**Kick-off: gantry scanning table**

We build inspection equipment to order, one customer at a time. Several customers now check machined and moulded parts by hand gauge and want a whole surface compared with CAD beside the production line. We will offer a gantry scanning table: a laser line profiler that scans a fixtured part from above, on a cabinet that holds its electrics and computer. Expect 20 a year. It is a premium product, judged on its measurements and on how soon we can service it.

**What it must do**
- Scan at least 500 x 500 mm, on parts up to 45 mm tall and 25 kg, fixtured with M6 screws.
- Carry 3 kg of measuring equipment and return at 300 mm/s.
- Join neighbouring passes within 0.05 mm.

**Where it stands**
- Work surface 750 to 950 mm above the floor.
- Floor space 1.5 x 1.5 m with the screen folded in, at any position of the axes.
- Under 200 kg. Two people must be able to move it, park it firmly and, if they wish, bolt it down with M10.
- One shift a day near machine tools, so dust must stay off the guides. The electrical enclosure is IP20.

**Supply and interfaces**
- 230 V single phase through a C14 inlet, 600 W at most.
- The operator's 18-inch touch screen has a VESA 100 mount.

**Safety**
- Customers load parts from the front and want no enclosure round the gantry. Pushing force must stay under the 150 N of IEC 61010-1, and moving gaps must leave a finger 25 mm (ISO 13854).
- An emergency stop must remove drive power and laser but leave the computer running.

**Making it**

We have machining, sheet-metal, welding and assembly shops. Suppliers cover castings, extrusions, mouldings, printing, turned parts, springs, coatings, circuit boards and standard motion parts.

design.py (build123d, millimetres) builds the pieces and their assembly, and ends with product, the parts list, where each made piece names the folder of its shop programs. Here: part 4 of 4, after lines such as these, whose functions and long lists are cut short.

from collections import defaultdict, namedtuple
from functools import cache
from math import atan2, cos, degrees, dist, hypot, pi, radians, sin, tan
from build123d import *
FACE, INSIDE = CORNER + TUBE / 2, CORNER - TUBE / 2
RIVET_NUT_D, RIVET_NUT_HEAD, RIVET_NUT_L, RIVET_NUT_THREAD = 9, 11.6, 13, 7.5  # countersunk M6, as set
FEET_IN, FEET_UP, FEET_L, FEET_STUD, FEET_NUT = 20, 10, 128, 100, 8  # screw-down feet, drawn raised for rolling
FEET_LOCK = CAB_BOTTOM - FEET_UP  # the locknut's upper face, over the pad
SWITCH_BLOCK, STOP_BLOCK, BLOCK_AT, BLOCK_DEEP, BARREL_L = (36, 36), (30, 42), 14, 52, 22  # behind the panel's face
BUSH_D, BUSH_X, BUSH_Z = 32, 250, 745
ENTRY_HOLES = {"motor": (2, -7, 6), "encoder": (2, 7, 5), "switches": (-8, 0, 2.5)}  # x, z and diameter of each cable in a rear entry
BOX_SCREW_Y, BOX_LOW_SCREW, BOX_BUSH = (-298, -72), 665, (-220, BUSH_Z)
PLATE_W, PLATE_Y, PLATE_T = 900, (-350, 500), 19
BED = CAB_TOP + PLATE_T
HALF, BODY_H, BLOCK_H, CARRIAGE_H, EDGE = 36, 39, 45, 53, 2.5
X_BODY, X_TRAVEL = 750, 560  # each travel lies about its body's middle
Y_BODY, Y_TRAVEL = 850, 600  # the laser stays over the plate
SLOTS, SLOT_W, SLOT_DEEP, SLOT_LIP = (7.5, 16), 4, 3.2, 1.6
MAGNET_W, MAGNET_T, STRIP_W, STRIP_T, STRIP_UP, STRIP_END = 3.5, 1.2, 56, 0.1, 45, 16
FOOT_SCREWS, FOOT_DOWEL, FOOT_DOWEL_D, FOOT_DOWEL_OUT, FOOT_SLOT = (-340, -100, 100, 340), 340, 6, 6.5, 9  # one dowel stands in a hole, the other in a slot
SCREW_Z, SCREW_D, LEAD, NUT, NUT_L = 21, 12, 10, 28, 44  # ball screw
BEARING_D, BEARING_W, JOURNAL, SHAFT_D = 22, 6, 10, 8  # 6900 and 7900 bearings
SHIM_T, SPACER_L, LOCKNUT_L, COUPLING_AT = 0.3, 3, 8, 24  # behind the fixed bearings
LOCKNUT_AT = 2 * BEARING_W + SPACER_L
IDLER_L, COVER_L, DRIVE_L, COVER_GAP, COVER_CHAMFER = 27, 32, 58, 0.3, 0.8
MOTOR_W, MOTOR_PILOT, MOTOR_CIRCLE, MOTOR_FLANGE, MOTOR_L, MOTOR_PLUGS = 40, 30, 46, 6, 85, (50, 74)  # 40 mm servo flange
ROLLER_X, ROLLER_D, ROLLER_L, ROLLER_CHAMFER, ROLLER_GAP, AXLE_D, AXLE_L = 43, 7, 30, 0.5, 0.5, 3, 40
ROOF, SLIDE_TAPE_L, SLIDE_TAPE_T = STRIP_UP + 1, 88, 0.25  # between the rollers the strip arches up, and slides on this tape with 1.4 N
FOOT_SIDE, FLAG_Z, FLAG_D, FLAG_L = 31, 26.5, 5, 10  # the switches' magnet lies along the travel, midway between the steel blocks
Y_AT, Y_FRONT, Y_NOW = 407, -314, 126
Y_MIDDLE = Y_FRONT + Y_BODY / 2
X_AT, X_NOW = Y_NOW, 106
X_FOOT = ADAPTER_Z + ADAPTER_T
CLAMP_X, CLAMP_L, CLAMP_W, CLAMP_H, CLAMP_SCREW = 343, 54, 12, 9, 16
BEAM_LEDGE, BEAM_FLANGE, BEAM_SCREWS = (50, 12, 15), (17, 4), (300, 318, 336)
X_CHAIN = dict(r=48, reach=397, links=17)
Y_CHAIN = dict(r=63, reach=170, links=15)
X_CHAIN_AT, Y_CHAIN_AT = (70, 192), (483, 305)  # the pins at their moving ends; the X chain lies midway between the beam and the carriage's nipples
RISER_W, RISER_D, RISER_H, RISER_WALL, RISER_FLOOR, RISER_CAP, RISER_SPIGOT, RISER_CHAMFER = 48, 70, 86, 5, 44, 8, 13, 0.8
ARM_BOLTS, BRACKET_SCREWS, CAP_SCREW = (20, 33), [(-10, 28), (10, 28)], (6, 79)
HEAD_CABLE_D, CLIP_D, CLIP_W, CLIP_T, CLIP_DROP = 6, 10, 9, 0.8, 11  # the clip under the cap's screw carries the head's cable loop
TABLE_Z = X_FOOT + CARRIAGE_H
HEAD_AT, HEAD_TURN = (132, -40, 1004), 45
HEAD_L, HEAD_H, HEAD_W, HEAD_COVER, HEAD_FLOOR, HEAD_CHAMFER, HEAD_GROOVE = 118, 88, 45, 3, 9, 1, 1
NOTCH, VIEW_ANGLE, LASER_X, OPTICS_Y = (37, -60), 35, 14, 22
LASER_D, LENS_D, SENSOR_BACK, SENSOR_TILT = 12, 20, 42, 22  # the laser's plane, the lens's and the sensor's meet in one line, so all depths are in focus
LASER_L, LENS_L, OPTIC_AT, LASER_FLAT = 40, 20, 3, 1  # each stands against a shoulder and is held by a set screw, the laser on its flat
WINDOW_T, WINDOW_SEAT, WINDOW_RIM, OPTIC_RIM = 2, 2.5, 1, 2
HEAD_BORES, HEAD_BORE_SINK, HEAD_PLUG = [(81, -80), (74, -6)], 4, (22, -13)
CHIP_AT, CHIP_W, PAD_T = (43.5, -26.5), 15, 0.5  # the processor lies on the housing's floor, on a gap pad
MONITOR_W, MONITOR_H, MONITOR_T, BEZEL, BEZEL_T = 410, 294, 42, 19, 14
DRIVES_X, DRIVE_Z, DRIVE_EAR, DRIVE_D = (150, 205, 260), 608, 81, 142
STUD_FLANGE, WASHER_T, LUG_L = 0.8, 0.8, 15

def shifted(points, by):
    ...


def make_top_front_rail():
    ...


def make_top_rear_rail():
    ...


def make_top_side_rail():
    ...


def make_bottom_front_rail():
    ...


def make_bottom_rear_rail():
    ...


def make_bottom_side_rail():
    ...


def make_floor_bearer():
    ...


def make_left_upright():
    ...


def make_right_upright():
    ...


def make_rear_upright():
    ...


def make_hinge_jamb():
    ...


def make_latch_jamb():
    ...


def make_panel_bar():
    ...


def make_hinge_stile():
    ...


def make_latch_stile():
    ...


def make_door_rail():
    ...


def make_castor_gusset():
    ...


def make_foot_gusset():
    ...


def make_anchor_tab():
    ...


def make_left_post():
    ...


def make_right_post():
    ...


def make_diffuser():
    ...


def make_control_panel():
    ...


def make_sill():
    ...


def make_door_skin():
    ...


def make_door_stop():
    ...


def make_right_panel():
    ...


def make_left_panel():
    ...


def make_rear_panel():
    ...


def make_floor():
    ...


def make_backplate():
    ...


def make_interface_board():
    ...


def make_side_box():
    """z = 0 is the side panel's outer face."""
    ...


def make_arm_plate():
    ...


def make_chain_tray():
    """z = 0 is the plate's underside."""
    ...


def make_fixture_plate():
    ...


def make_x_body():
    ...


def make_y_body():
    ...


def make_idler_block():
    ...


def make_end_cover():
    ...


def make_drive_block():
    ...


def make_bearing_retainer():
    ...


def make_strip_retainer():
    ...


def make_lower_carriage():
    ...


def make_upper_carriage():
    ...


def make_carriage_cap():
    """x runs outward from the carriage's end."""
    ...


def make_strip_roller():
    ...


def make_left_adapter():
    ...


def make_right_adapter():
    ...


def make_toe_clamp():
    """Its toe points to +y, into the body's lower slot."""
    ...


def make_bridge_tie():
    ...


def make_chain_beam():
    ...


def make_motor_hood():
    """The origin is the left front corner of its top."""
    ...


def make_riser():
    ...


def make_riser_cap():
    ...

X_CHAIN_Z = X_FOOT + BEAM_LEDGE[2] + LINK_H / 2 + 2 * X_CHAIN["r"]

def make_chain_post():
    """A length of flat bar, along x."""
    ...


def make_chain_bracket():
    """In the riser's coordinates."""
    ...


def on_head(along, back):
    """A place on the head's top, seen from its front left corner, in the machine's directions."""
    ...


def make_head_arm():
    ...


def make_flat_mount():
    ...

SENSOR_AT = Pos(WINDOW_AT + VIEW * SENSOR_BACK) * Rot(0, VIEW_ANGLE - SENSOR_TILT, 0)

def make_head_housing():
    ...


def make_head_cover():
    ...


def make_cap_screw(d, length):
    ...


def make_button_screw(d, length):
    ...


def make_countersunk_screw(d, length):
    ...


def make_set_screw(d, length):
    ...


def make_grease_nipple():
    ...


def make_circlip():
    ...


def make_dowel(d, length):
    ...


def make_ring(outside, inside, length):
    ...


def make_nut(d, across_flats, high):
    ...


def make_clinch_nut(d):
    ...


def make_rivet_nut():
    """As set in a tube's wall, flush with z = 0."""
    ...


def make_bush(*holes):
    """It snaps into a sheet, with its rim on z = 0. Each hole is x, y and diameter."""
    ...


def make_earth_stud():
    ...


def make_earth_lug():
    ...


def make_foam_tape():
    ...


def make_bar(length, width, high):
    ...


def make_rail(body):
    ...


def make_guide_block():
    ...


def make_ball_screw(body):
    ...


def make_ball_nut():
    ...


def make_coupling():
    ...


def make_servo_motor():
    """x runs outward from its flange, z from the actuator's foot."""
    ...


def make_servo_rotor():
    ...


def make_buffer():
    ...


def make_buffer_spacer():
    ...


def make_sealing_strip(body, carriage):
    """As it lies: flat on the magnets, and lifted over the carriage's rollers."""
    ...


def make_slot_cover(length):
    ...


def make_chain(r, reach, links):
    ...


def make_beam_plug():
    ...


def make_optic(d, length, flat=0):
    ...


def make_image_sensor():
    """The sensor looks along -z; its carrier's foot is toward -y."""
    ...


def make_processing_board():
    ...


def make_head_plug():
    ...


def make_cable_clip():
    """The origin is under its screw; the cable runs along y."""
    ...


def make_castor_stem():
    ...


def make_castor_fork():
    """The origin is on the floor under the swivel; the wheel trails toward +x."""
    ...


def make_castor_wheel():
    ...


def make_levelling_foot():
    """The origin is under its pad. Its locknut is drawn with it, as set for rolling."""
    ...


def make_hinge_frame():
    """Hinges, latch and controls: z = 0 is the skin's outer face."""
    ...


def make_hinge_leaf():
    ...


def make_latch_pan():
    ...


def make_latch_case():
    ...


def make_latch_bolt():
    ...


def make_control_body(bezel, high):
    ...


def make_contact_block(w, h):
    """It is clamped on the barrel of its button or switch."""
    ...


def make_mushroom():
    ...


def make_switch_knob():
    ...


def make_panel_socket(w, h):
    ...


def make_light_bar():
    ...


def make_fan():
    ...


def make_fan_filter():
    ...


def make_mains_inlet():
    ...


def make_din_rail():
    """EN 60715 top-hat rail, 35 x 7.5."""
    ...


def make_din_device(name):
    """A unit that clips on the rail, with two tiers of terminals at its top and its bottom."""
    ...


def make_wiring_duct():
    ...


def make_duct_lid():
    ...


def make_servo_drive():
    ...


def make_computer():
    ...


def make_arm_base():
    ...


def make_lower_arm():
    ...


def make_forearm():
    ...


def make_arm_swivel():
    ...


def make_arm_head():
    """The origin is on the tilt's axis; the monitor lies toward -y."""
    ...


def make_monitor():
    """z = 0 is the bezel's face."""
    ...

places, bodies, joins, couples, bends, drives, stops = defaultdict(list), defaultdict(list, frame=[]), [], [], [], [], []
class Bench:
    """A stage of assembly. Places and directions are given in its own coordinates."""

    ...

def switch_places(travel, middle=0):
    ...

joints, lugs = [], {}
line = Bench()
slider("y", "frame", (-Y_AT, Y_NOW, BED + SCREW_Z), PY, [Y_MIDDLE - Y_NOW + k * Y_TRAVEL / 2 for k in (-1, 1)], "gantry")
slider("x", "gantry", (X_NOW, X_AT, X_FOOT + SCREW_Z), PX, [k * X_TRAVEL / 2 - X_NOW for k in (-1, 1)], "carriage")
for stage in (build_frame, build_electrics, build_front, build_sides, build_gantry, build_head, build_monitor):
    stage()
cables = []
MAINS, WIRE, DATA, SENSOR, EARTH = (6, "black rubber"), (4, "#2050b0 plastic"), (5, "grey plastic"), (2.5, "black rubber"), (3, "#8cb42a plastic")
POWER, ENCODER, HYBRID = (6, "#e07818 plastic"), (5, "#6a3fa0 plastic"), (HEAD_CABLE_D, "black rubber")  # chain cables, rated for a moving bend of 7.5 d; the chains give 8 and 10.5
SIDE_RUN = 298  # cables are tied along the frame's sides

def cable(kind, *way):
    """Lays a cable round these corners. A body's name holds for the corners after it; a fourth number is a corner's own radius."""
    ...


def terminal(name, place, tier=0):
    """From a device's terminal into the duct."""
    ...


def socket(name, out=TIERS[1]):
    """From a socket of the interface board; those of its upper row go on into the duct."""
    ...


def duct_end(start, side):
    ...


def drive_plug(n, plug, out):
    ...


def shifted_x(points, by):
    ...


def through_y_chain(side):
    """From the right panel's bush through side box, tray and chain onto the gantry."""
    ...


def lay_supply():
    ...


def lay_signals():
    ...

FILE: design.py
def lay_drives():
    for n in range(len(DRIVES_X)):
        for kind, start, plug in ((MAINS, terminal("Contactor", 1 + n, 1), "mains"), (DATA, terminal("Motion controller", 5 + n, 1), "command")):
            way, end = duct_end(start, 1), drive_plug(n, plug, 42 - 8 * n)
            side = SIDE_RUN + 14
            cable(kind, *way[:-1], (side, *way[-1][1:]), (side, end[1][1], way[-1][2]), (side, *end[1][1:]), *end[::-1])
    way, end = duct_end(terminal("Safety relay", 1), 1), shifted_x(drive_plug(2, "torque off", 26), 4)
    cable(WIRE, *way[:-1], (side, *way[-1][1:]), (side, end[1][1], way[-1][2]), (side, *end[1][1:]), *end[::-1])
    for n in (2, 1):
        cable(WIRE, *shifted_x(drive_plug(n, "torque off", 26), -4), *shifted_x(drive_plug(n - 1, "torque off", 26), 4)[::-1])
    plug_z = BED + SCREW_Z + MOTOR_W / 2 + 5.5
    for n, (k, name) in enumerate(((-1, "Y left"), (1, "Y right"))):
        for kind, plug, out, along in ((POWER, "motor", 60, MOTOR_PLUGS[0]), (ENCODER, "encoder", 72, MOTOR_PLUGS[1])):
            way, y, (x, z) = drive_plug(n, plug, out), Y_MIDDLE + Y_BODY / 2 + DRIVE_L + along, shifted([ENTRY_HOLES[plug][:2]], (k * BUSH_X, BUSH_Z))[0]
            cable(kind, *way, (*way[1][:2], z), (x, way[1][1], z), (x, FACE + 70, z), (k * (Y_AT - 34), y, z), (k * (Y_AT - 34), y, plug_z), (k * (Y_AT - 9), y, plug_z))
        x, z, bush = k * Y_AT - HALF + SLOT_DEEP / 2, BED + SLOTS[1], k * BUSH_X + ENTRY_HOLES["switches"][0]
        (far, near), behind = switch_places(Y_TRAVEL, Y_MIDDLE), PLATE_Y[1] + 20
        cable(SENSOR, (x, far + 11, z), (x, near - 11, z))
        way = duct_end(socket(name), 1)
        cable(SENSOR, *way, (*way[-1][:2], BUSH_Z), (bush, way[-1][1], BUSH_Z), (bush, FACE + 70, BUSH_Z), (x - 6, behind, BUSH_Z), (x - 6, behind, z),
              (x - 6, near + 42, z), (x, near + 24, z), (x, near + 11, z))
    plug_z, y = X_FOOT + SCREW_Z + MOTOR_W / 2 + 5.5, BOX_BUSH[0]
    for kind, plug, out, along, side in ((POWER, "motor", 60, MOTOR_PLUGS[0], 1.5), (ENCODER, "encoder", 72, MOTOR_PLUGS[1], 8)):
        way, x = drive_plug(2, plug, out), X_BODY / 2 + DRIVE_L + along
        cable(kind, *way, (*way[1][:2], BUSH_Z - side), (way[1][0], y, BUSH_Z - side), *through_y_chain(side), (x, X_AT + 60, plug_z), (x, X_AT + 9, plug_z))
    slot, z, ledge = X_AT + HALF - SLOT_DEEP / 2, X_FOOT + SLOTS[1], X_FOOT + BEAM_LEDGE[2]
    far, near = switch_places(X_TRAVEL)
    cable(SENSOR, "gantry", (far + 11, slot, z), (near - 11, slot, z))
    way, side = duct_end(socket("X"), 1), -4
    cable(SENSOR, *way, (*way[-1][:2], BUSH_Z - side), (SIDE_RUN, y, BUSH_Z - side), *through_y_chain(side), (Y_CHAIN_AT[0] + side, slot + 14, ledge + 2),
          (near + 50, slot + 14, ledge + 2), (near + 24, slot, z + 0.4), (near + 11, slot, z))
    way, side, (end, middle), r = duct_end(terminal("Head controller", 4), 1), -9, X_CHAIN_AT, X_CHAIN["r"]
    loop, low = end - X_CHAIN["reach"] - r, X_CHAIN_Z - 2 * r
    bow, plug = [(*shifted([on_head(HEAD_L + out, HEAD_PLUG[0])], HEAD_AT)[0], HEAD_AT[2] + HEAD_PLUG[1]) for out in (123, 42)]
    clip_x, clip_z, front = X_NOW + (RISER_W + CLIP_D) / 2, TABLE_Z + CAP_SCREW[1] - CLIP_DROP, 98
    cable(HYBRID, *way, (*way[-1][:2], BUSH_Z - side), (SIDE_RUN, y, BUSH_Z - side), *through_y_chain(side), (Y_CHAIN_AT[0] + side, middle, ledge + 4), (-150, middle, ledge + 4),
          (-230, middle, low), (loop, middle, low, r), (loop, middle, X_CHAIN_Z, r), "carriage", (end - 20, middle, X_CHAIN_Z), (clip_x, middle, clip_z), (clip_x, front, clip_z),
          (235, front, 1028, 120), (318, 88, 1008, 22), (*bow, 22), plug)


def lay_head():
    """From the plug to the processing board, and from there to laser and image sensor."""
    head = Bench(Pos(HEAD_AT) * Rot(0, 0, HEAD_TURN))
    leads = [((1.2, colour), [(LASER_X + k, OPTICS_Y, OPTIC_AT + LASER_L - HEAD_H), (LASER_X + k, OPTICS_Y, -22 - k), (29, OPTICS_Y, -22 - k), (29, HEAD_FLOOR + 5.2, -22 - k)])
             for k, colour in ((-1, "red plastic"), (1, "black plastic"))]
    for kind, way in (((4, "grey plastic"), [(HEAD_L - 7, HEAD_PLUG[0], -14.5), (98, 26, -20), (60, 29, -20), (60, HEAD_FLOOR + 4, -20)]), *leads,
                      ((0.4, "orange plastic"), [tuple((SENSOR_AT * Pos(-8, 9, 4)).position), (58.5, 31, -31), (58.5, HEAD_FLOOR + 9, -31)])):
        cable(kind, "carriage", *map(head.point, way))


for stage in (lay_supply, lay_signals, lay_drives, lay_head):
    stage()

# What the pieces are
BLACK, YELLOW, STEEL, HARD = "black plastic", "#f2a900 plastic", "stainless steel", "bearing steel 100Cr6"
GUIDE = "profile rail guide size 9 (MGN9H), rail and blocks with top oil holes"
BALL_SCREW = "ball screw 12 x 10 with block nut and machined ends"  # its maker finishes the ends and the nut's body to these sizes
SERVO = "AC servo motor 40 mm, 100 W, 0.32 N m, 0.95 N m peak, 3000 rpm, with encoder"
CASTOR = "swivel castor 75 with M12 stem and a brake on wheel and swivel, 100 kg"
DOOR_HINGE = "cabinet hinge 86, fixed from behind"
LATCH = "paddle latch with sprung bolt"
MAIN_SWITCH = "rotary switch 22 mm, two poles, 250 V 10 A"
STOP_BUTTON = "emergency stop button 22 mm, latching, two break contacts"
MONITOR_ARM = "monitor arm with friction joints and rotation limiters, VESA 100, 8 kg"
MONITOR = "touch monitor 18 inch, USB-C 20 V 25 W"
SCREW_STANDARDS = {"Cap": "ISO4762", "Button": "ISO7380", "Countersunk": "ISO10642", "Set": "ISO4026"}


def made(material, finish, *names):
    return {name: {"folder": name.lower().replace(" ", "_"), "material": material, "finish": finish} for name in names}


def bought(name, finish=None, grams=None, threads=None, **more):
    return {key: value for key, value in dict(bought=name, finish=finish, grams=grams, threads=threads, **more).items() if value}


def screw(name):
    kind, size = name.split(" screw ")
    return bought(f"{SCREW_STANDARDS[kind]} {size}", "blackened steel" if kind == "Cap" else STEEL)


def threads(part):
    return [{"male": False, "d": h.d, "pitch": h.pitch, "from": h.at, "to": Vector(h.at) + Vector(h.way) * h.depth} for h in part.holes if h.kind == "tap"]


def male(d, pitch, start, end):
    return [{"male": True, "d": d, "pitch": pitch, "from": start, "to": end}]


def female(d, pitch, high, low=0):
    return [{"male": False, "d": d, "pitch": pitch, "from": (0, 0, low), "to": (0, 0, high)}]


if __name__ == "__main__":
    assembly = Compound(children=[
        *[at * make_sealing_strip(X_BODY, X_NOW) for at in places["Sealing strip X"]],  # Sealing strip X
        *[at * make_sealing_strip(Y_BODY, Y_NOW - Y_MIDDLE) for at in places["Sealing strip Y"]],  # Sealing strip Y
        *[at * make_bottom_front_rail() for at in places["Bottom front rail"]],  # Bottom front rail
        *[at * make_bottom_side_rail() for at in places["Bottom side rail"]],  # Bottom side rail
        *[at * make_bottom_rear_rail() for at in places["Bottom rear rail"]],  # Bottom rear rail
        *[at * make_floor_bearer() for at in places["Floor bearer"]],  # Floor bearer
        *[at * make_castor_gusset() for at in places["Castor gusset"]],  # Castor gusset
        *[at * make_foot_gusset() for at in places["Foot gusset"]],  # Foot gusset
        *[at * make_left_upright() for at in places["Left upright"]],  # Left upright
        *[at * make_right_upright() for at in places["Right upright"]],  # Right upright
        *[at * make_rear_upright() for at in places["Rear upright"]],  # Rear upright
        *[at * make_hinge_jamb() for at in places["Hinge jamb"]],  # Hinge jamb
        *[at * make_latch_jamb() for at in places["Latch jamb"]],  # Latch jamb
        *[at * make_panel_bar() for at in places["Panel bar"]],  # Panel bar
        *[at * make_top_front_rail() for at in places["Top front rail"]],  # Top front rail
        *[at * make_top_rear_rail() for at in places["Top rear rail"]],  # Top rear rail
        *[at * make_top_side_rail() for at in places["Top side rail"]],  # Top side rail
        *[at * make_hinge_stile() for at in places["Hinge stile"]],  # Hinge stile
        *[at * make_latch_stile() for at in places["Latch stile"]],  # Latch stile
        *[at * make_door_rail() for at in places["Door rail"]],  # Door rail
        *[at * make_door_stop() for at in places["Door stop"]],  # Door stop
        *[at * make_arm_plate() for at in places["Arm plate"]],  # Arm plate
        *[at * make_anchor_tab() for at in places["Anchor tab"]],  # Anchor tab
        *[at * make_left_post() for at in places["Left post"]],  # Left post
        *[at * make_right_post() for at in places["Right post"]],  # Right post
        *[at * make_control_panel() for at in places["Control panel"]],  # Control panel
        *[at * make_sill() for at in places["Sill"]],  # Sill
        *[at * make_door_skin() for at in places["Door skin"]],  # Door skin
        *[at * make_right_panel() for at in places["Right panel"]],  # Right panel
        *[at * make_left_panel() for at in places["Left panel"]],  # Left panel
        *[at * make_rear_panel() for at in places["Rear panel"]],  # Rear panel
        *[at * make_floor() for at in places["Floor"]],  # Floor
        *[at * make_side_box() for at in places["Side box"]],  # Side box
        *[at * make_chain_tray() for at in places["Chain tray"]],  # Chain tray
        *[at * make_backplate() for at in places["Backplate"]],  # Backplate
        *[at * make_diffuser() for at in places["Diffuser"]],  # Diffuser
        *[at * make_interface_board() for at in places["Interface board"]],  # Interface board
        *[at * make_fixture_plate() for at in places["Fixture plate"]],  # Fixture plate
        *[at * make_head_arm() for at in places["Head arm"]],  # Head arm
        *[at * make_flat_mount() for at in places["Flat mount"]],  # Flat mount
        *[at * make_head_housing() for at in places["Head housing"]],  # Head housing
        *[at * make_head_cover() for at in places["Head cover"]],  # Head cover
        *[at * make_x_body() for at in places["X body"]],  # X body
        *[at * make_y_body() for at in places["Y body"]],  # Y body
        *[at * make_chain_beam() for at in places["Chain beam"]],  # Chain beam
        *[at * make_idler_block() for at in places["Idler block"]],  # Idler block
        *[at * make_end_cover() for at in places["End cover"]],  # End cover
        *[at * make_drive_block() for at in places["Drive block"]],  # Drive block
        *[at * make_lower_carriage() for at in places["Lower carriage"]],  # Lower carriage
        *[at * make_upper_carriage() for at in places["Upper carriage"]],  # Upper carriage
        *[at * make_left_adapter() for at in places["Left adapter"]],  # Left adapter
        *[at * make_right_adapter() for at in places["Right adapter"]],  # Right adapter
        *[at * make_toe_clamp() for at in places["Toe clamp"]],  # Toe clamp
        *[at * make_bridge_tie() for at in places["Bridge tie"]],  # Bridge tie
        *[at * make_chain_post() for at in places["Chain post"]],  # Chain post
        *[at * make_riser() for at in places["Riser"]],  # Riser
        *[at * make_riser_cap() for at in places["Riser cap"]],  # Riser cap
        *[at * make_motor_hood() for at in places["Motor hood"]],  # Motor hood
        *[at * make_chain_bracket() for at in places["Chain bracket"]],  # Chain bracket
        *[at * make_bearing_retainer() for at in places["Bearing retainer"]],  # Bearing retainer
        *[at * make_strip_retainer() for at in places["Strip retainer"]],  # Strip retainer
        *[at * make_carriage_cap() for at in places["Carriage cap"]],  # Carriage cap
        *[at * make_strip_roller() for at in places["Strip roller"]],  # Strip roller
        *[at * make_bar(X_BODY, MAGNET_W, MAGNET_T) for at in places["Magnetic strip X"]],  # Magnetic strip X
        *[at * make_bar(Y_BODY, MAGNET_W, MAGNET_T) for at in places["Magnetic strip Y"]],  # Magnetic strip Y
        *[at * make_slot_cover(X_BODY) for at in places["Slot cover X"]],  # Slot cover X
        *[at * make_slot_cover(Y_BODY) for at in places["Slot cover Y"]],  # Slot cover Y
        *[at * make_slot_cover(2 * CLAMP_X - CLAMP_L - 2) for at in places["Short slot cover"]],  # Short slot cover
        *[at * make_rail(X_BODY) for at in places["Rail X"]],  # Rail X
        *[at * make_rail(Y_BODY) for at in places["Rail Y"]],  # Rail Y
        *[at * make_guide_block() for at in places["Guide block"]],  # Guide block
        *[at * make_ball_screw(X_BODY) for at in places["Ball screw X"]],  # Ball screw X
        *[at * make_ball_screw(Y_BODY) for at in places["Ball screw Y"]],  # Ball screw Y
        *[at * make_ball_nut() for at in places["Ball nut"]],  # Ball nut
        *[at * make_ring(BEARING_D, 18, BEARING_W) for at in places["Fixed bearing outer ring"]],  # Fixed bearing outer ring
        *[at * make_ring(13.8, JOURNAL, BEARING_W) for at in places["Fixed bearing inner ring"]],  # Fixed bearing inner ring
        *[at * make_ring(BEARING_D, 13.9, BEARING_W) for at in places["Floating bearing outer ring"]],  # Floating bearing outer ring
        *[at * make_ring(13.8, JOURNAL, BEARING_W) for at in places["Floating bearing inner ring"]],  # Floating bearing inner ring
        *[at * make_ring(BEARING_D - 0.1, 16, SHIM_T) for at in places["Shim ring"]],  # Shim ring
        *[at * make_ring(14, JOURNAL + 0.05, SPACER_L) for at in places["Spacer ring"]],  # Spacer ring
        *[at * make_nut(JOURNAL, 16, LOCKNUT_L) for at in places["Locknut"]],  # Locknut
        *[at * make_coupling() for at in places["Coupling"]],  # Coupling
        *[at * make_servo_motor() for at in places["Servo motor"]],  # Servo motor
        *[at * make_servo_rotor() for at in places["Servo rotor"]],  # Servo rotor
        *[at * make_circlip() for at in places["Circlip"]],  # Circlip
        *[at * make_grease_nipple() for at in places["Grease nipple"]],  # Grease nipple
        *[at * make_buffer() for at in places["Buffer"]],  # Buffer
        *[at * make_buffer_spacer() for at in places["Buffer spacer"]],  # Buffer spacer
        *[at * make_bar(SLIDE_TAPE_L, STRIP_W, SLIDE_TAPE_T) for at in places["Slide tape"]],  # Slide tape
        *[at * make_ring(FLAG_D, 0, FLAG_L) for at in places["Switch magnet"]],  # Switch magnet
        *[at * make_bar(22, SLOT_DEEP, SLOT_W) for at in places["Limit switch"]],  # Limit switch
        *[at * make_chain(**X_CHAIN) for at in places["X cable chain"]],  # X cable chain
        *[at * make_chain(**Y_CHAIN) for at in places["Y cable chain"]],  # Y cable chain
        *[at * make_beam_plug() for at in places["Beam plug"]],  # Beam plug
        *[at * make_optic(LASER_D, LASER_L, LASER_FLAT) for at in places["Line laser"]],  # Line laser
        *[at * make_optic(LENS_D, LENS_L) for at in places["Receiving lens"]],  # Receiving lens
        *[at * make_ring(LASER_D + 2 * WINDOW_RIM - 0.1, 0, WINDOW_T) for at in places["Laser window"]],  # Laser window
        *[at * make_ring(LENS_D + 2 * WINDOW_RIM - 0.1, 0, WINDOW_T) for at in places["Camera window"]],  # Camera window
        *[at * make_image_sensor() for at in places["Image sensor"]],  # Image sensor
        *[at * make_processing_board() for at in places["Processing board"]],  # Processing board
        *[at * make_bar(CHIP_W, CHIP_W, PAD_T) for at in places["Gap pad"]],  # Gap pad
        *[at * make_head_plug() for at in places["Head plug"]],  # Head plug
        *[at * make_cable_clip() for at in places["Cable clip"]],  # Cable clip
        *[at * make_castor_stem() for at in places["Castor stem"]],  # Castor stem
        *[at * make_castor_fork() for at in places["Castor fork"]],  # Castor fork
        *[at * make_castor_wheel() for at in places["Castor wheel"]],  # Castor wheel
        *[at * make_levelling_foot() for at in places["Levelling foot"]],  # Levelling foot
        *[at * make_hinge_frame() for at in places["Hinge frame"]],  # Hinge frame
        *[at * make_hinge_leaf() for at in places["Hinge leaf"]],  # Hinge leaf
        *[at * make_latch_pan() for at in places["Latch pan"]],  # Latch pan
        *[at * make_latch_case() for at in places["Latch case"]],  # Latch case
        *[at * make_latch_bolt() for at in places["Latch bolt"]],  # Latch bolt
        *[at * make_control_body(30, 6) for at in places["Main switch"]],  # Main switch
        *[at * make_switch_knob() for at in places["Switch knob"]],  # Switch knob
        *[at * make_control_body(29, 14) for at in places["Emergency stop"]],  # Emergency stop
        *[at * make_mushroom() for at in places["Stop button"]],  # Stop button
        *[at * make_contact_block(*SWITCH_BLOCK) for at in places["Switch contacts"]],  # Switch contacts
        *[at * make_contact_block(*STOP_BLOCK) for at in places["Stop contacts"]],  # Stop contacts
        *[at * make_panel_socket(14, 7) for at in places["USB socket"]],  # USB socket
        *[at * make_panel_socket(12, 11) for at in places["Network socket"]],  # Network socket
        *[at * make_nut(22, 25, 4) for at in places["Panel nut M22"]],  # Panel nut M22
        *[at * make_nut(24, 27, 4) for at in places["Panel nut M24"]],  # Panel nut M24
        *[at * make_light_bar() for at in places["Light bar"]],  # Light bar
        *[at * make_fan() for at in places["Fan"]],  # Fan
        *[at * make_fan_filter() for at in places["Fan filter"]],  # Fan filter
        *[at * make_mains_inlet() for at in places["Mains inlet"]],  # Mains inlet
        *[at * make_bush((0, 0, BUSH_D - 4)) for at in places["Cable bush"]],  # Cable bush
        *[at * make_bush(*[(-x, z, d) for x, z, d in ENTRY_HOLES.values()]) for at in places["Cable entry"]],  # Cable entry
        *[at * make_wiring_duct() for at in places["Wiring duct"]],  # Wiring duct
        *[at * make_duct_lid() for at in places["Duct lid"]],  # Duct lid
        *[at * make_din_rail() for at in places["Top-hat rail"]],  # Top-hat rail
        *[at * make_din_device("Power supply") for at in places["Power supply"]],  # Power supply
        *[at * make_din_device("Circuit breaker") for at in places["Circuit breaker"]],  # Circuit breaker
        *[at * make_din_device("Contactor") for at in places["Contactor"]],  # Contactor
        *[at * make_din_device("Safety relay") for at in places["Safety relay"]],  # Safety relay
        *[at * make_din_device("Motion controller") for at in places["Motion controller"]],  # Motion controller
        *[at * make_din_device("Terminal strip") for at in places["Terminal strip"]],  # Terminal strip
        *[at * make_din_device("Network switch") for at in places["Network switch"]],  # Network switch
        *[at * make_din_device("Head controller") for at in places["Head controller"]],  # Head controller
        *[at * make_servo_drive() for at in places["Servo drive"]],  # Servo drive
        *[at * make_computer() for at in places["Computer"]],  # Computer
        *[at * make_arm_base() for at in places["Arm base"]],  # Arm base
        *[at * make_lower_arm() for at in places["Lower arm"]],  # Lower arm
        *[at * make_forearm() for at in places["Forearm"]],  # Forearm
        *[at * make_arm_swivel() for at in places["Arm swivel"]],  # Arm swivel
        *[at * make_arm_head() for at in places["Arm head"]],  # Arm head
        *[at * make_monitor() for at in places["Monitor"]],  # Monitor
        *[at * make_bar(MONITOR_W - 2 * BEZEL, MONITOR_H - 2 * BEZEL, 3) for at in places["Monitor screen"]],  # Monitor screen
        *[at * make_earth_stud() for at in places["Earth stud"]],  # Earth stud
        *[at * make_ring(8, 4.3, WASHER_T) for at in places["Serrated lock washer"]],  # Serrated lock washer
        *[at * make_ring(11, 6.4, WASHER_T) for at in places["Serrated lock washer M6"]],  # Serrated lock washer M6

        *[at * make_earth_lug() for at in places["Earth lug"]],  # Earth lug
        *[at * make_foam_tape() for at in places["Foam tape"]],  # Foam tape
        *[at * make_nut(4, 7, 3.2) for at in places["Nut M4"]],  # Nut M4
        *[at * make_ring(4.2, 3, 8) for at in places["Standoff"]],  # Standoff
        *[at * make_clinch_nut(3) for at in places["Clinch nut M3"]],  # Clinch nut M3
        *[at * make_clinch_nut(4) for at in places["Clinch nut M4"]],  # Clinch nut M4
        *[at * make_clinch_nut(5) for at in places["Clinch nut M5"]],  # Clinch nut M5
        *[at * make_rivet_nut() for at in places["Rivet nut"]],  # Rivet nut
        *[at * make_dowel(3, 10) for at in places["Dowel 3x10"]],  # Dowel 3x10
        *[at * make_dowel(AXLE_D, AXLE_L) for at in places["Dowel 3x40"]],  # Dowel 3x40
        *[at * make_dowel(4, 12) for at in places["Dowel 4x12"]],  # Dowel 4x12
        *[at * make_dowel(FOOT_DOWEL_D, 12) for at in places["Dowel 6x12"]],  # Dowel 6x12
        *[at * make_button_screw(3, 8) for at in places["Button screw M3x8"]],  # Button screw M3x8
        *[at * make_button_screw(4, 8) for at in places["Button screw M4x8"]],  # Button screw M4x8
        *[at * make_button_screw(4, 10) for at in places["Button screw M4x10"]],  # Button screw M4x10
        *[at * make_button_screw(4, 16) for at in places["Button screw M4x16"]],  # Button screw M4x16
        *[at * make_button_screw(4, 45) for at in places["Button screw M4x45"]],  # Button screw M4x45
        *[at * make_button_screw(5, 8) for at in places["Button screw M5x8"]],  # Button screw M5x8
        *[at * make_button_screw(5, 12) for at in places["Button screw M5x12"]],  # Button screw M5x12
        *[at * make_button_screw(6, 10) for at in places["Button screw M6x10"]],  # Button screw M6x10
        *[at * make_button_screw(6, 16) for at in places["Button screw M6x16"]],  # Button screw M6x16
        *[at * make_cap_screw(3, 8) for at in places["Cap screw M3x8"]],  # Cap screw M3x8
        *[at * make_cap_screw(3, 10) for at in places["Cap screw M3x10"]],  # Cap screw M3x10
        *[at * make_cap_screw(3, 35) for at in places["Cap screw M3x35"]],  # Cap screw M3x35
        *[at * make_cap_screw(4, 10) for at in places["Cap screw M4x10"]],  # Cap screw M4x10
        *[at * make_cap_screw(4, 12) for at in places["Cap screw M4x12"]],  # Cap screw M4x12
        *[at * make_cap_screw(4, 50) for at in places["Cap screw M4x50"]],  # Cap screw M4x50
        *[at * make_cap_screw(5, 10) for at in places["Cap screw M5x10"]],  # Cap screw M5x10
        *[at * make_cap_screw(5, 25) for at in places["Cap screw M5x25"]],  # Cap screw M5x25
        *[at * make_cap_screw(5, 40) for at in places["Cap screw M5x40"]],  # Cap screw M5x40
        *[at * make_cap_screw(6, 25) for at in places["Cap screw M6x25"]],  # Cap screw M6x25
        *[at * make_set_screw(3, 8) for at in places["Set screw M3x8"]],  # Set screw M3x8
        *[at * make_set_screw(3, 12) for at in places["Set screw M3x12"]],  # Set screw M3x12
        *[at * make_countersunk_screw(3, 8) for at in places["Countersunk screw M3x8"]],  # Countersunk screw M3x8
        *[at * make_countersunk_screw(4, 12) for at in places["Countersunk screw M4x12"]],  # Countersunk screw M4x12
        *[at * make_countersunk_screw(4, 55) for at in places["Countersunk screw M4x55"]],  # Countersunk screw M4x55
    ])

    pieces = {
        **made("mild steel S235", "black paint", "Bottom front rail", "Bottom side rail", "Bottom rear rail", "Floor bearer", "Castor gusset", "Foot gusset", "Left upright", "Right upright",
               "Rear upright", "Hinge jamb", "Latch jamb", "Panel bar", "Top front rail", "Top rear rail", "Top side rail", "Hinge stile", "Latch stile", "Door rail", "Door stop",
               "Arm plate"),
        **made("mild steel S235", "dark grey paint", "Anchor tab"),
        **made("steel DC01", "black paint", "Left post", "Right post", "Control panel", "Sill", "Door skin", "Right panel", "Left panel", "Rear panel", "Floor", "Side box",
               "Chain tray"),
        **made("galvanised steel DX51D", "zinc steel", "Backplate"),
        **made("acrylic", "white plastic", "Diffuser"),
        **made("FR4", "green plastic", "Interface board"),
        **made("aluminium 6061-T6", "black anodised", "Fixture plate", "Head arm", "Flat mount", "Head housing", "Head cover"),
        **made("aluminium 6063-T6", "aluminium", "X body", "Y body", "Chain beam"),
        **made("aluminium 6061-T6", "aluminium", "Idler block", "End cover", "Drive block", "Lower carriage", "Upper carriage", "Left adapter", "Right adapter", "Toe clamp",
               "Bridge tie", "Chain post", "Riser", "Riser cap"),
        **made("aluminium 5052-H32", "aluminium", "Motor hood", "Chain bracket"),
        **made("stainless steel 304", "stainless steel", "Bearing retainer", "Strip retainer"),
        **made("PA12", "#f2a900 plastic", "Carriage cap"),
        **made("acetal (POM)", "white plastic", "Strip roller"),
        "Sealing strip X": bought("stainless sealing strip 56 x 0.1", "chrome", material="stainless spring steel 301", flexible=True),
        "Sealing strip Y": bought("stainless sealing strip 56 x 0.1", "chrome", material="stainless spring steel 301", flexible=True),
        "Magnetic strip X": bought("self-adhesive magnetic strip 3.5 x 1.2", BLACK, 11),
        "Magnetic strip Y": bought("self-adhesive magnetic strip 3.5 x 1.2", BLACK, 13),
        "Slot cover X": bought("slot cover strip 4 mm", YELLOW, material="PVC"),
        "Slot cover Y": bought("slot cover strip 4 mm", YELLOW, material="PVC"),
        "Short slot cover": bought("slot cover strip 4 mm", YELLOW, material="PVC"),
        "Rail X": bought(GUIDE, STEEL, 280, material=HARD),
        "Rail Y": bought(GUIDE, STEEL, 318, material=HARD),
        "Guide block": bought(GUIDE, STEEL, 26, threads(make_guide_block()), material=HARD),
        "Ball screw X": bought(BALL_SCREW, STEEL, 630, male(JOURNAL, 1, (X_BODY / 2 + LOCKNUT_AT - 2, 0, 0), (X_BODY / 2 + COUPLING_AT - 0.5, 0, 0)), material=HARD),
        "Ball screw Y": bought(BALL_SCREW, STEEL, 710, male(JOURNAL, 1, (Y_BODY / 2 + LOCKNUT_AT - 2, 0, 0), (Y_BODY / 2 + COUPLING_AT - 0.5, 0, 0)), material=HARD),
        "Ball nut": bought(BALL_SCREW, STEEL, 200, threads(make_ball_nut()), material=HARD),
        "Fixed bearing outer ring": bought("angular contact ball bearing 7900, 10 x 22 x 6", STEEL, 6, material=HARD),
        "Fixed bearing inner ring": bought("angular contact ball bearing 7900, 10 x 22 x 6", STEEL, 3, material=HARD),
        "Floating bearing outer ring": bought("BEARING 6900"),
        "Floating bearing inner ring": bought("BEARING 6900"),
        "Shim ring": bought("shim ring DIN 988, 16 x 22 x 0.3", STEEL, material="spring steel"),
        "Spacer ring": bought("ground spacer ring 10 x 14 x 3", STEEL, material=HARD),
        "Locknut": bought("self-locking bearing locknut M10 x 1", "blackened steel", 9, female(JOURNAL, 1, LOCKNUT_L), material="steel C45"),
        "Coupling": bought("disc coupling 25 x 24 with clamp hubs, bores 8 and 8, 2 N m", "aluminium", 26, material="aluminium 7075-T6"),
        "Servo motor": bought(SERVO, "black paint", 370, material="aluminium A380"),
        "Servo rotor": bought(SERVO, STEEL, 130, material="steel C45"),
        "Circlip": bought("circlip DIN 471, 10 x 1", "blackened steel", material="spring steel", flexible=True),
        "Grease nipple": bought("miniature grease nipple M3", STEEL, 0.5, male(3, 0.5, (0, 0, 0), (0, 0, -4)), material="stainless steel 303"),
        "Buffer": bought("urethane buffer 14 x 20, 90 Shore A, with M4 stud", "black rubber", 6, male(4, 0.7, (0, 0, 0), (0, 0, -6)), material="TPU"),
        "Buffer spacer": bought("hexagon spacer M4 x 30, male and female, 10 across flats", "zinc steel", None, male(4, 0.7, (0, 0, 0), (0, 0, -6)) + threads(make_buffer_spacer()),
                                material="free-cutting steel 11SMnPb30"),
        "Slide tape": bought("self-adhesive nylon wear tape 0.25", "white plastic", material="PA6"),
        "Switch magnet": bought("MAGNET 5x10"),  # N42, magnetised along its length
        "Limit switch": bought("magnetic home and limit switch for 4 mm slot, 24 V PNP, break contact, operates at 2.8 mT, with clamp screw", BLACK, 3),
        "X cable chain": bought("cable chain 28 x 44, pitch 38, R48, with end brackets and tie combs", BLACK, material="PA6-GF30"),
        "Y cable chain": bought("cable chain 28 x 44, pitch 38, R63, with end brackets and tie combs", BLACK, material="PA6-GF30"),
        "Beam plug": bought("tube plug 80 x 40", "light grey plastic", material="LDPE"),
        "Line laser": bought("line laser module 405 nm, class 2M, 5 V 0.5 W, with a flat square to its line", "brass", 18),
        "Receiving lens": bought("lens f 20 with 405 nm filter", BLACK, 16),
        "Laser window": bought("coated glass window 14 x 2", "clear", material="glass"),
        "Camera window": bought("coated glass window 22 x 2", "clear", material="glass"),
        "Image sensor": bought("CMOS image sensor board, 2048 columns, on its carrier, 3.3 V", "green plastic", 6),
        "Processing board": bought("profile processing module with gigabit Ethernet, 24 V 5 W", "green plastic", 12),
        "Gap pad": bought("thermal gap pad 15 x 15, 5 W/mK, squeezed to 0.5", "grey rubber", material="silicone"),
        "Head plug": bought("M12 hybrid panel socket with keyed plug", "dark grey plastic", 30, male(12, 1, (0, 0, 0), (0, 0, -7))),
        "Cable clip": bought("rubber-lined P-clip DIN 3016, 6 x 9, for M4", "black rubber", 2, material="stainless steel 304"),
        "Castor stem": bought(CASTOR, "zinc steel", 160, male(12, 1.75, (0, 0, 0), (0, 0, 14)), material="mild steel S235"),
        "Castor fork": bought(CASTOR, BLACK, 300, material="PA6-GF30"),
        "Castor wheel": bought(CASTOR, "light grey plastic", 160, material="PA6"),
        "Levelling foot": bought("levelling foot 50 with M16 x 100 stud and locknut, 300 kg", "zinc steel", None,
                                 male(16, 2, (0, 0, FEET_LOCK), (0, 0, FEET_L)), material="mild steel S235"),
        "Hinge frame": bought(DOOR_HINGE, "black paint", None, threads(make_hinge_frame()), material="zinc"),
        "Hinge leaf": bought(DOOR_HINGE, "black paint", None, threads(make_hinge_leaf()), material="zinc"),
        "Latch pan": bought(LATCH, BLACK, 130, threads(make_latch_pan()), material="PA6-GF30"),
        "Latch case": bought(LATCH, "zinc steel", 120, material="zinc"),
        "Latch bolt": bought(LATCH, "zinc steel", 70, material="zinc"),
        "Main switch": bought(MAIN_SWITCH, "dark grey plastic", 20, male(22, 1, (0, 0, 0), (0, 0, -14))),
        "Switch knob": bought(MAIN_SWITCH, BLACK, 6),
        "Emergency stop": bought(STOP_BUTTON, BLACK, 25, male(22, 1, (0, 0, 0), (0, 0, -14))),
        "Stop button": bought(STOP_BUTTON, "#d0202a plastic", 14),
        "Switch contacts": bought("contact block for a 22 mm rotary switch, two poles, 250 V 10 A, with clamp collar", "grey plastic", 50, material="PA6 V0"),
        "Stop contacts": bought("contact block for a 22 mm button, two break contacts, with clamp collar", "grey plastic", 40, material="PA6 V0"),
        "USB socket": bought("USB 3 type A panel socket M24", BLACK, 18, male(24, 1, (0, 0, 0), (0, 0, -14))),
        "Network socket": bought("RJ45 panel socket M24", BLACK, 18, male(24, 1, (0, 0, 0), (0, 0, -14))),
        "Panel nut M22": bought("panel nut M22 x 1", BLACK, 2, female(22, 1, 4)),
        "Panel nut M24": bought("panel nut M24 x 1", BLACK, 2, female(24, 1, 4)),
        "Light bar": bought("white LED light bar 24 V 6 W", "aluminium", 130, material="aluminium 6063-T6"),
        "Fan": bought("fan 120 x 25, 24 V 3 W", BLACK, 150, threads(make_fan())),
        "Fan filter": bought("fan guard with filter mat 120", BLACK, 50),
        "Mains inlet": bought("IEC C14 inlet with mains filter, 250 V 10 A", BLACK, 50),
        "Cable bush": bought("cable grommet 32", BLACK, material="PA6"),
        "Cable entry": bought("split cable entry grommet 32 with strain relief for three cables", BLACK, material="PA6"),
        "Wiring duct": bought("slotted wiring duct 60 x 60", "grey plastic", material="PVC"),
        "Duct lid": bought("clip-on lid for wiring duct 60", "grey plastic", material="PVC"),
        "Top-hat rail": bought("top-hat rail 35 x 7.5", "zinc steel", material="galvanised steel DX51D"),
        "Power supply": bought("DIN rail power supply 230 V to 24 V 240 W", "grey plastic", 1000, material="PA6 V0"),
        "Circuit breaker": bought("two-pole circuit breaker C10, 230 V 10 A", "white plastic", 220, material="PA6 V0"),
        "Contactor": bought("contactor 230 V 9 A, coil 24 V with suppressor", "grey plastic", 320, material="PA6 V0"),
        "Safety relay": bought("two-channel safety relay 24 V", "yellow plastic", 190, material="PA6 V0"),
        "Motion controller": bought("three-axis motion controller 24 V 6 W", "dark grey plastic", 400, material="PA6 V0"),
        "Terminal strip": bought("terminal strip for L, N, PE, 24 V and 0 V, 20 A", "grey plastic", 200, material="PA6 V0"),
        "Network switch": bought("gigabit network switch 24 V 4 W", "dark grey plastic", 300, material="PA6 V0"),
        "Head controller": bought("profiler controller 24 V 15 W with encoder and laser-enable inputs", "dark grey plastic", 650, material="PA6 V0"),
        "Servo drive": bought("servo drive 230 V 100 W, 3.4 A peak, with safe torque off and torque limit", "dark grey plastic", 800, threads(make_servo_drive()), material="aluminium A380"),
        "Computer": bought("fanless industrial computer 230 V 90 W", "dark grey paint", 3500),
        "Arm base": bought(MONITOR_ARM, "black paint", material="aluminium A380"),
        "Lower arm": bought(MONITOR_ARM, "black paint", 450, material="aluminium A380"),
        "Forearm": bought(MONITOR_ARM, "black paint", material="aluminium A380"),
        "Arm swivel": bought(MONITOR_ARM, "black paint", material="aluminium A380"),
        "Arm head": bought(MONITOR_ARM, "black paint", material="aluminium A380"),
        "Monitor": bought(MONITOR, BLACK, 2900, threads(make_monitor())),
        "Monitor screen": bought(MONITOR, "#9a9a9a plastic", 700),
        "Earth stud": bought("weld stud ISO 13918 PT, M4 x 10", "copper", 1, male(4, 0.7, (0, 0, STUD_FLANGE), (0, 0, 10)), material="mild steel S235"),
        "Serrated lock washer": bought("serrated lock washer DIN 6798 for M4", "zinc steel", material="spring steel"),
        "Serrated lock washer M6": bought("serrated lock washer DIN 6798 for M6", "zinc steel", material="spring steel"),
        "Earth lug": bought("ring cable lug for M4, 1.5 mm2", "zinc steel", material="copper"),
        "Foam tape": bought("double-sided foam tape 0.6", "white plastic", material="foam"),
        "Nut M4": bought("ISO4032 M4"),
        "Standoff": bought("STANDOFF M3x8"),
        "Clinch nut M3": bought("CLINCH M3"),
        "Clinch nut M4": bought("CLINCH M4"),
        "Clinch nut M5": bought("CLINCH M5"),
        "Rivet nut": bought("countersunk blind rivet nut M6, grip 1.5 to 4", "zinc steel", 4, female(6, 1, RIVET_NUT_THREAD - RIVET_NUT_L, -RIVET_NUT_L), material="cold-heading steel C10C", set=True),
        "Dowel 3x10": bought("ISO2338 3x10"),
        "Dowel 3x40": bought("ISO2338 3x40"),
        "Dowel 4x12": bought("ISO2338 4x12"),
        "Dowel 6x12": bought("ISO2338 6x12"),
        **{name: screw(name) for name in places if name.split(" screw M")[0] in SCREW_STANDARDS},
    }

    LASER_SPOT = [HEAD_AT[0] + on_head(LASER_X, OPTICS_Y)[0], HEAD_AT[1] + on_head(LASER_X, OPTICS_Y)[1], HEAD_AT[2] - HEAD_H]
    product = {
        "name": "gantry scanning table",
        "yearly": 20,
        "pieces": pieces,
        "bodies": bodies,
        "joins": joins,
        "joints": joints,
        "couples": couples,
        "drives": drives,
        "stops": stops,
        "tools": [{"on": "Head housing-1", "at": LASER_SPOT, "payload_kg": 3}],
        "bends": bends,  # each sealing strip rises over its carriage, wherever that stands
        "slings": [["X cable chain-1", "gantry", "carriage"], ["Y cable chain-1", "frame", "gantry"]],  # link chains that roll in a loop between two bodies, each drawn as one piece
        # 230 V, 10 A: filtered inlet, circuit breaker, main switch, terminal strip; from there the power supply (1.2 A), the computer (0.5 A) and the contactor, which feeds
        #   the three servo drives (0.8 A each). Earth goes from the inlet to the strip, and from there by a lead each to frame, floor, backplate, rear panel, both side panels,
        #   side box, chain tray, plate, control panel, door, gantry and each drive's earth screw; the motors get theirs from the drives, in their cables,
        #   and the corner posts and the sill from the frame, by a serrated washer each. The door's lead ends on its stile; its skin still needs such a washer.
        # 24 V, 10 A from the power supply: safety relay and contactor coil (0.4 A), motion controller (0.3 A), network switch (0.2 A), head controller (0.7 A),
        #   interface board (0.8 A, fused at 2 A).
        # Y left, Y right and X motor: servo drives 1, 2 and 3 (3.4 A peak), each by an orange 4 x 0.5 mm2 cable; their encoders by the violet ones. Level axes: no brakes.
        #   The motion controller commands each drive by a grey cable, keeps both Y drives in step, and repeats X's pulses to the head controller.
        # Home and limit switches: each pair in series on one lead, to the interface board, and from there to the motion controller's inputs.
        # Stop button: both contacts to the safety relay, which opens the drives' safe torque off (one lead, looped through all three), the contactor and the
        # laser enable; the motion controller reports it and asks for the reset. The gantry runs open, without a guard.
        #   So carriages, adapters and beam stop 25 short of the actuators' ends and the hood.
        #   The drives' torque limits are set to 70 N on each Y screw and 100 N on X (2 m/s2 takes 55 N), under the 150 N of IEC 61010-1, and a following error trips them.
        # Head: one hybrid cable through both chains to the head controller; its processing board feeds laser (5 V) and image sensor (3.3 V).
        # Fan and light bars: interface board, the lights switched by the motion controller.
        # Monitor (USB-C, 20 V, 1.3 A) and USB sockets (5 V, 0.9 A): computer. Computer, both controllers and the rear socket: network switch.
        "cables": cables,
        # The screws of actuators, gantry and head, and the castors' stems, go in with removable thread lock. The plate is shimmed flat on the frame; shims left out
        "order": line.steps,
        "carries": [{"on": ["Fixture plate-1"], "newtons": 250}],
        "show": [{"light": True, "seconds": 0.3}, {"move": {"x": -300, "y": -300}, "seconds": 1.5}, {"move": {"x": 100}, "seconds": 1.4}, {"move": {"y": -130}, "seconds": 0.6},
                 {"move": {"x": -300}, "seconds": 1.4}, {"move": {"y": 40}, "seconds": 0.6}, {"move": {"x": 0, "y": 0}, "seconds": 1.1}],
        "spec": {"grams": 153000, "volts": 230, "watts": 600, "ip": 20, "mates": [["Arm head-1", "VESA 100"]]},
    }
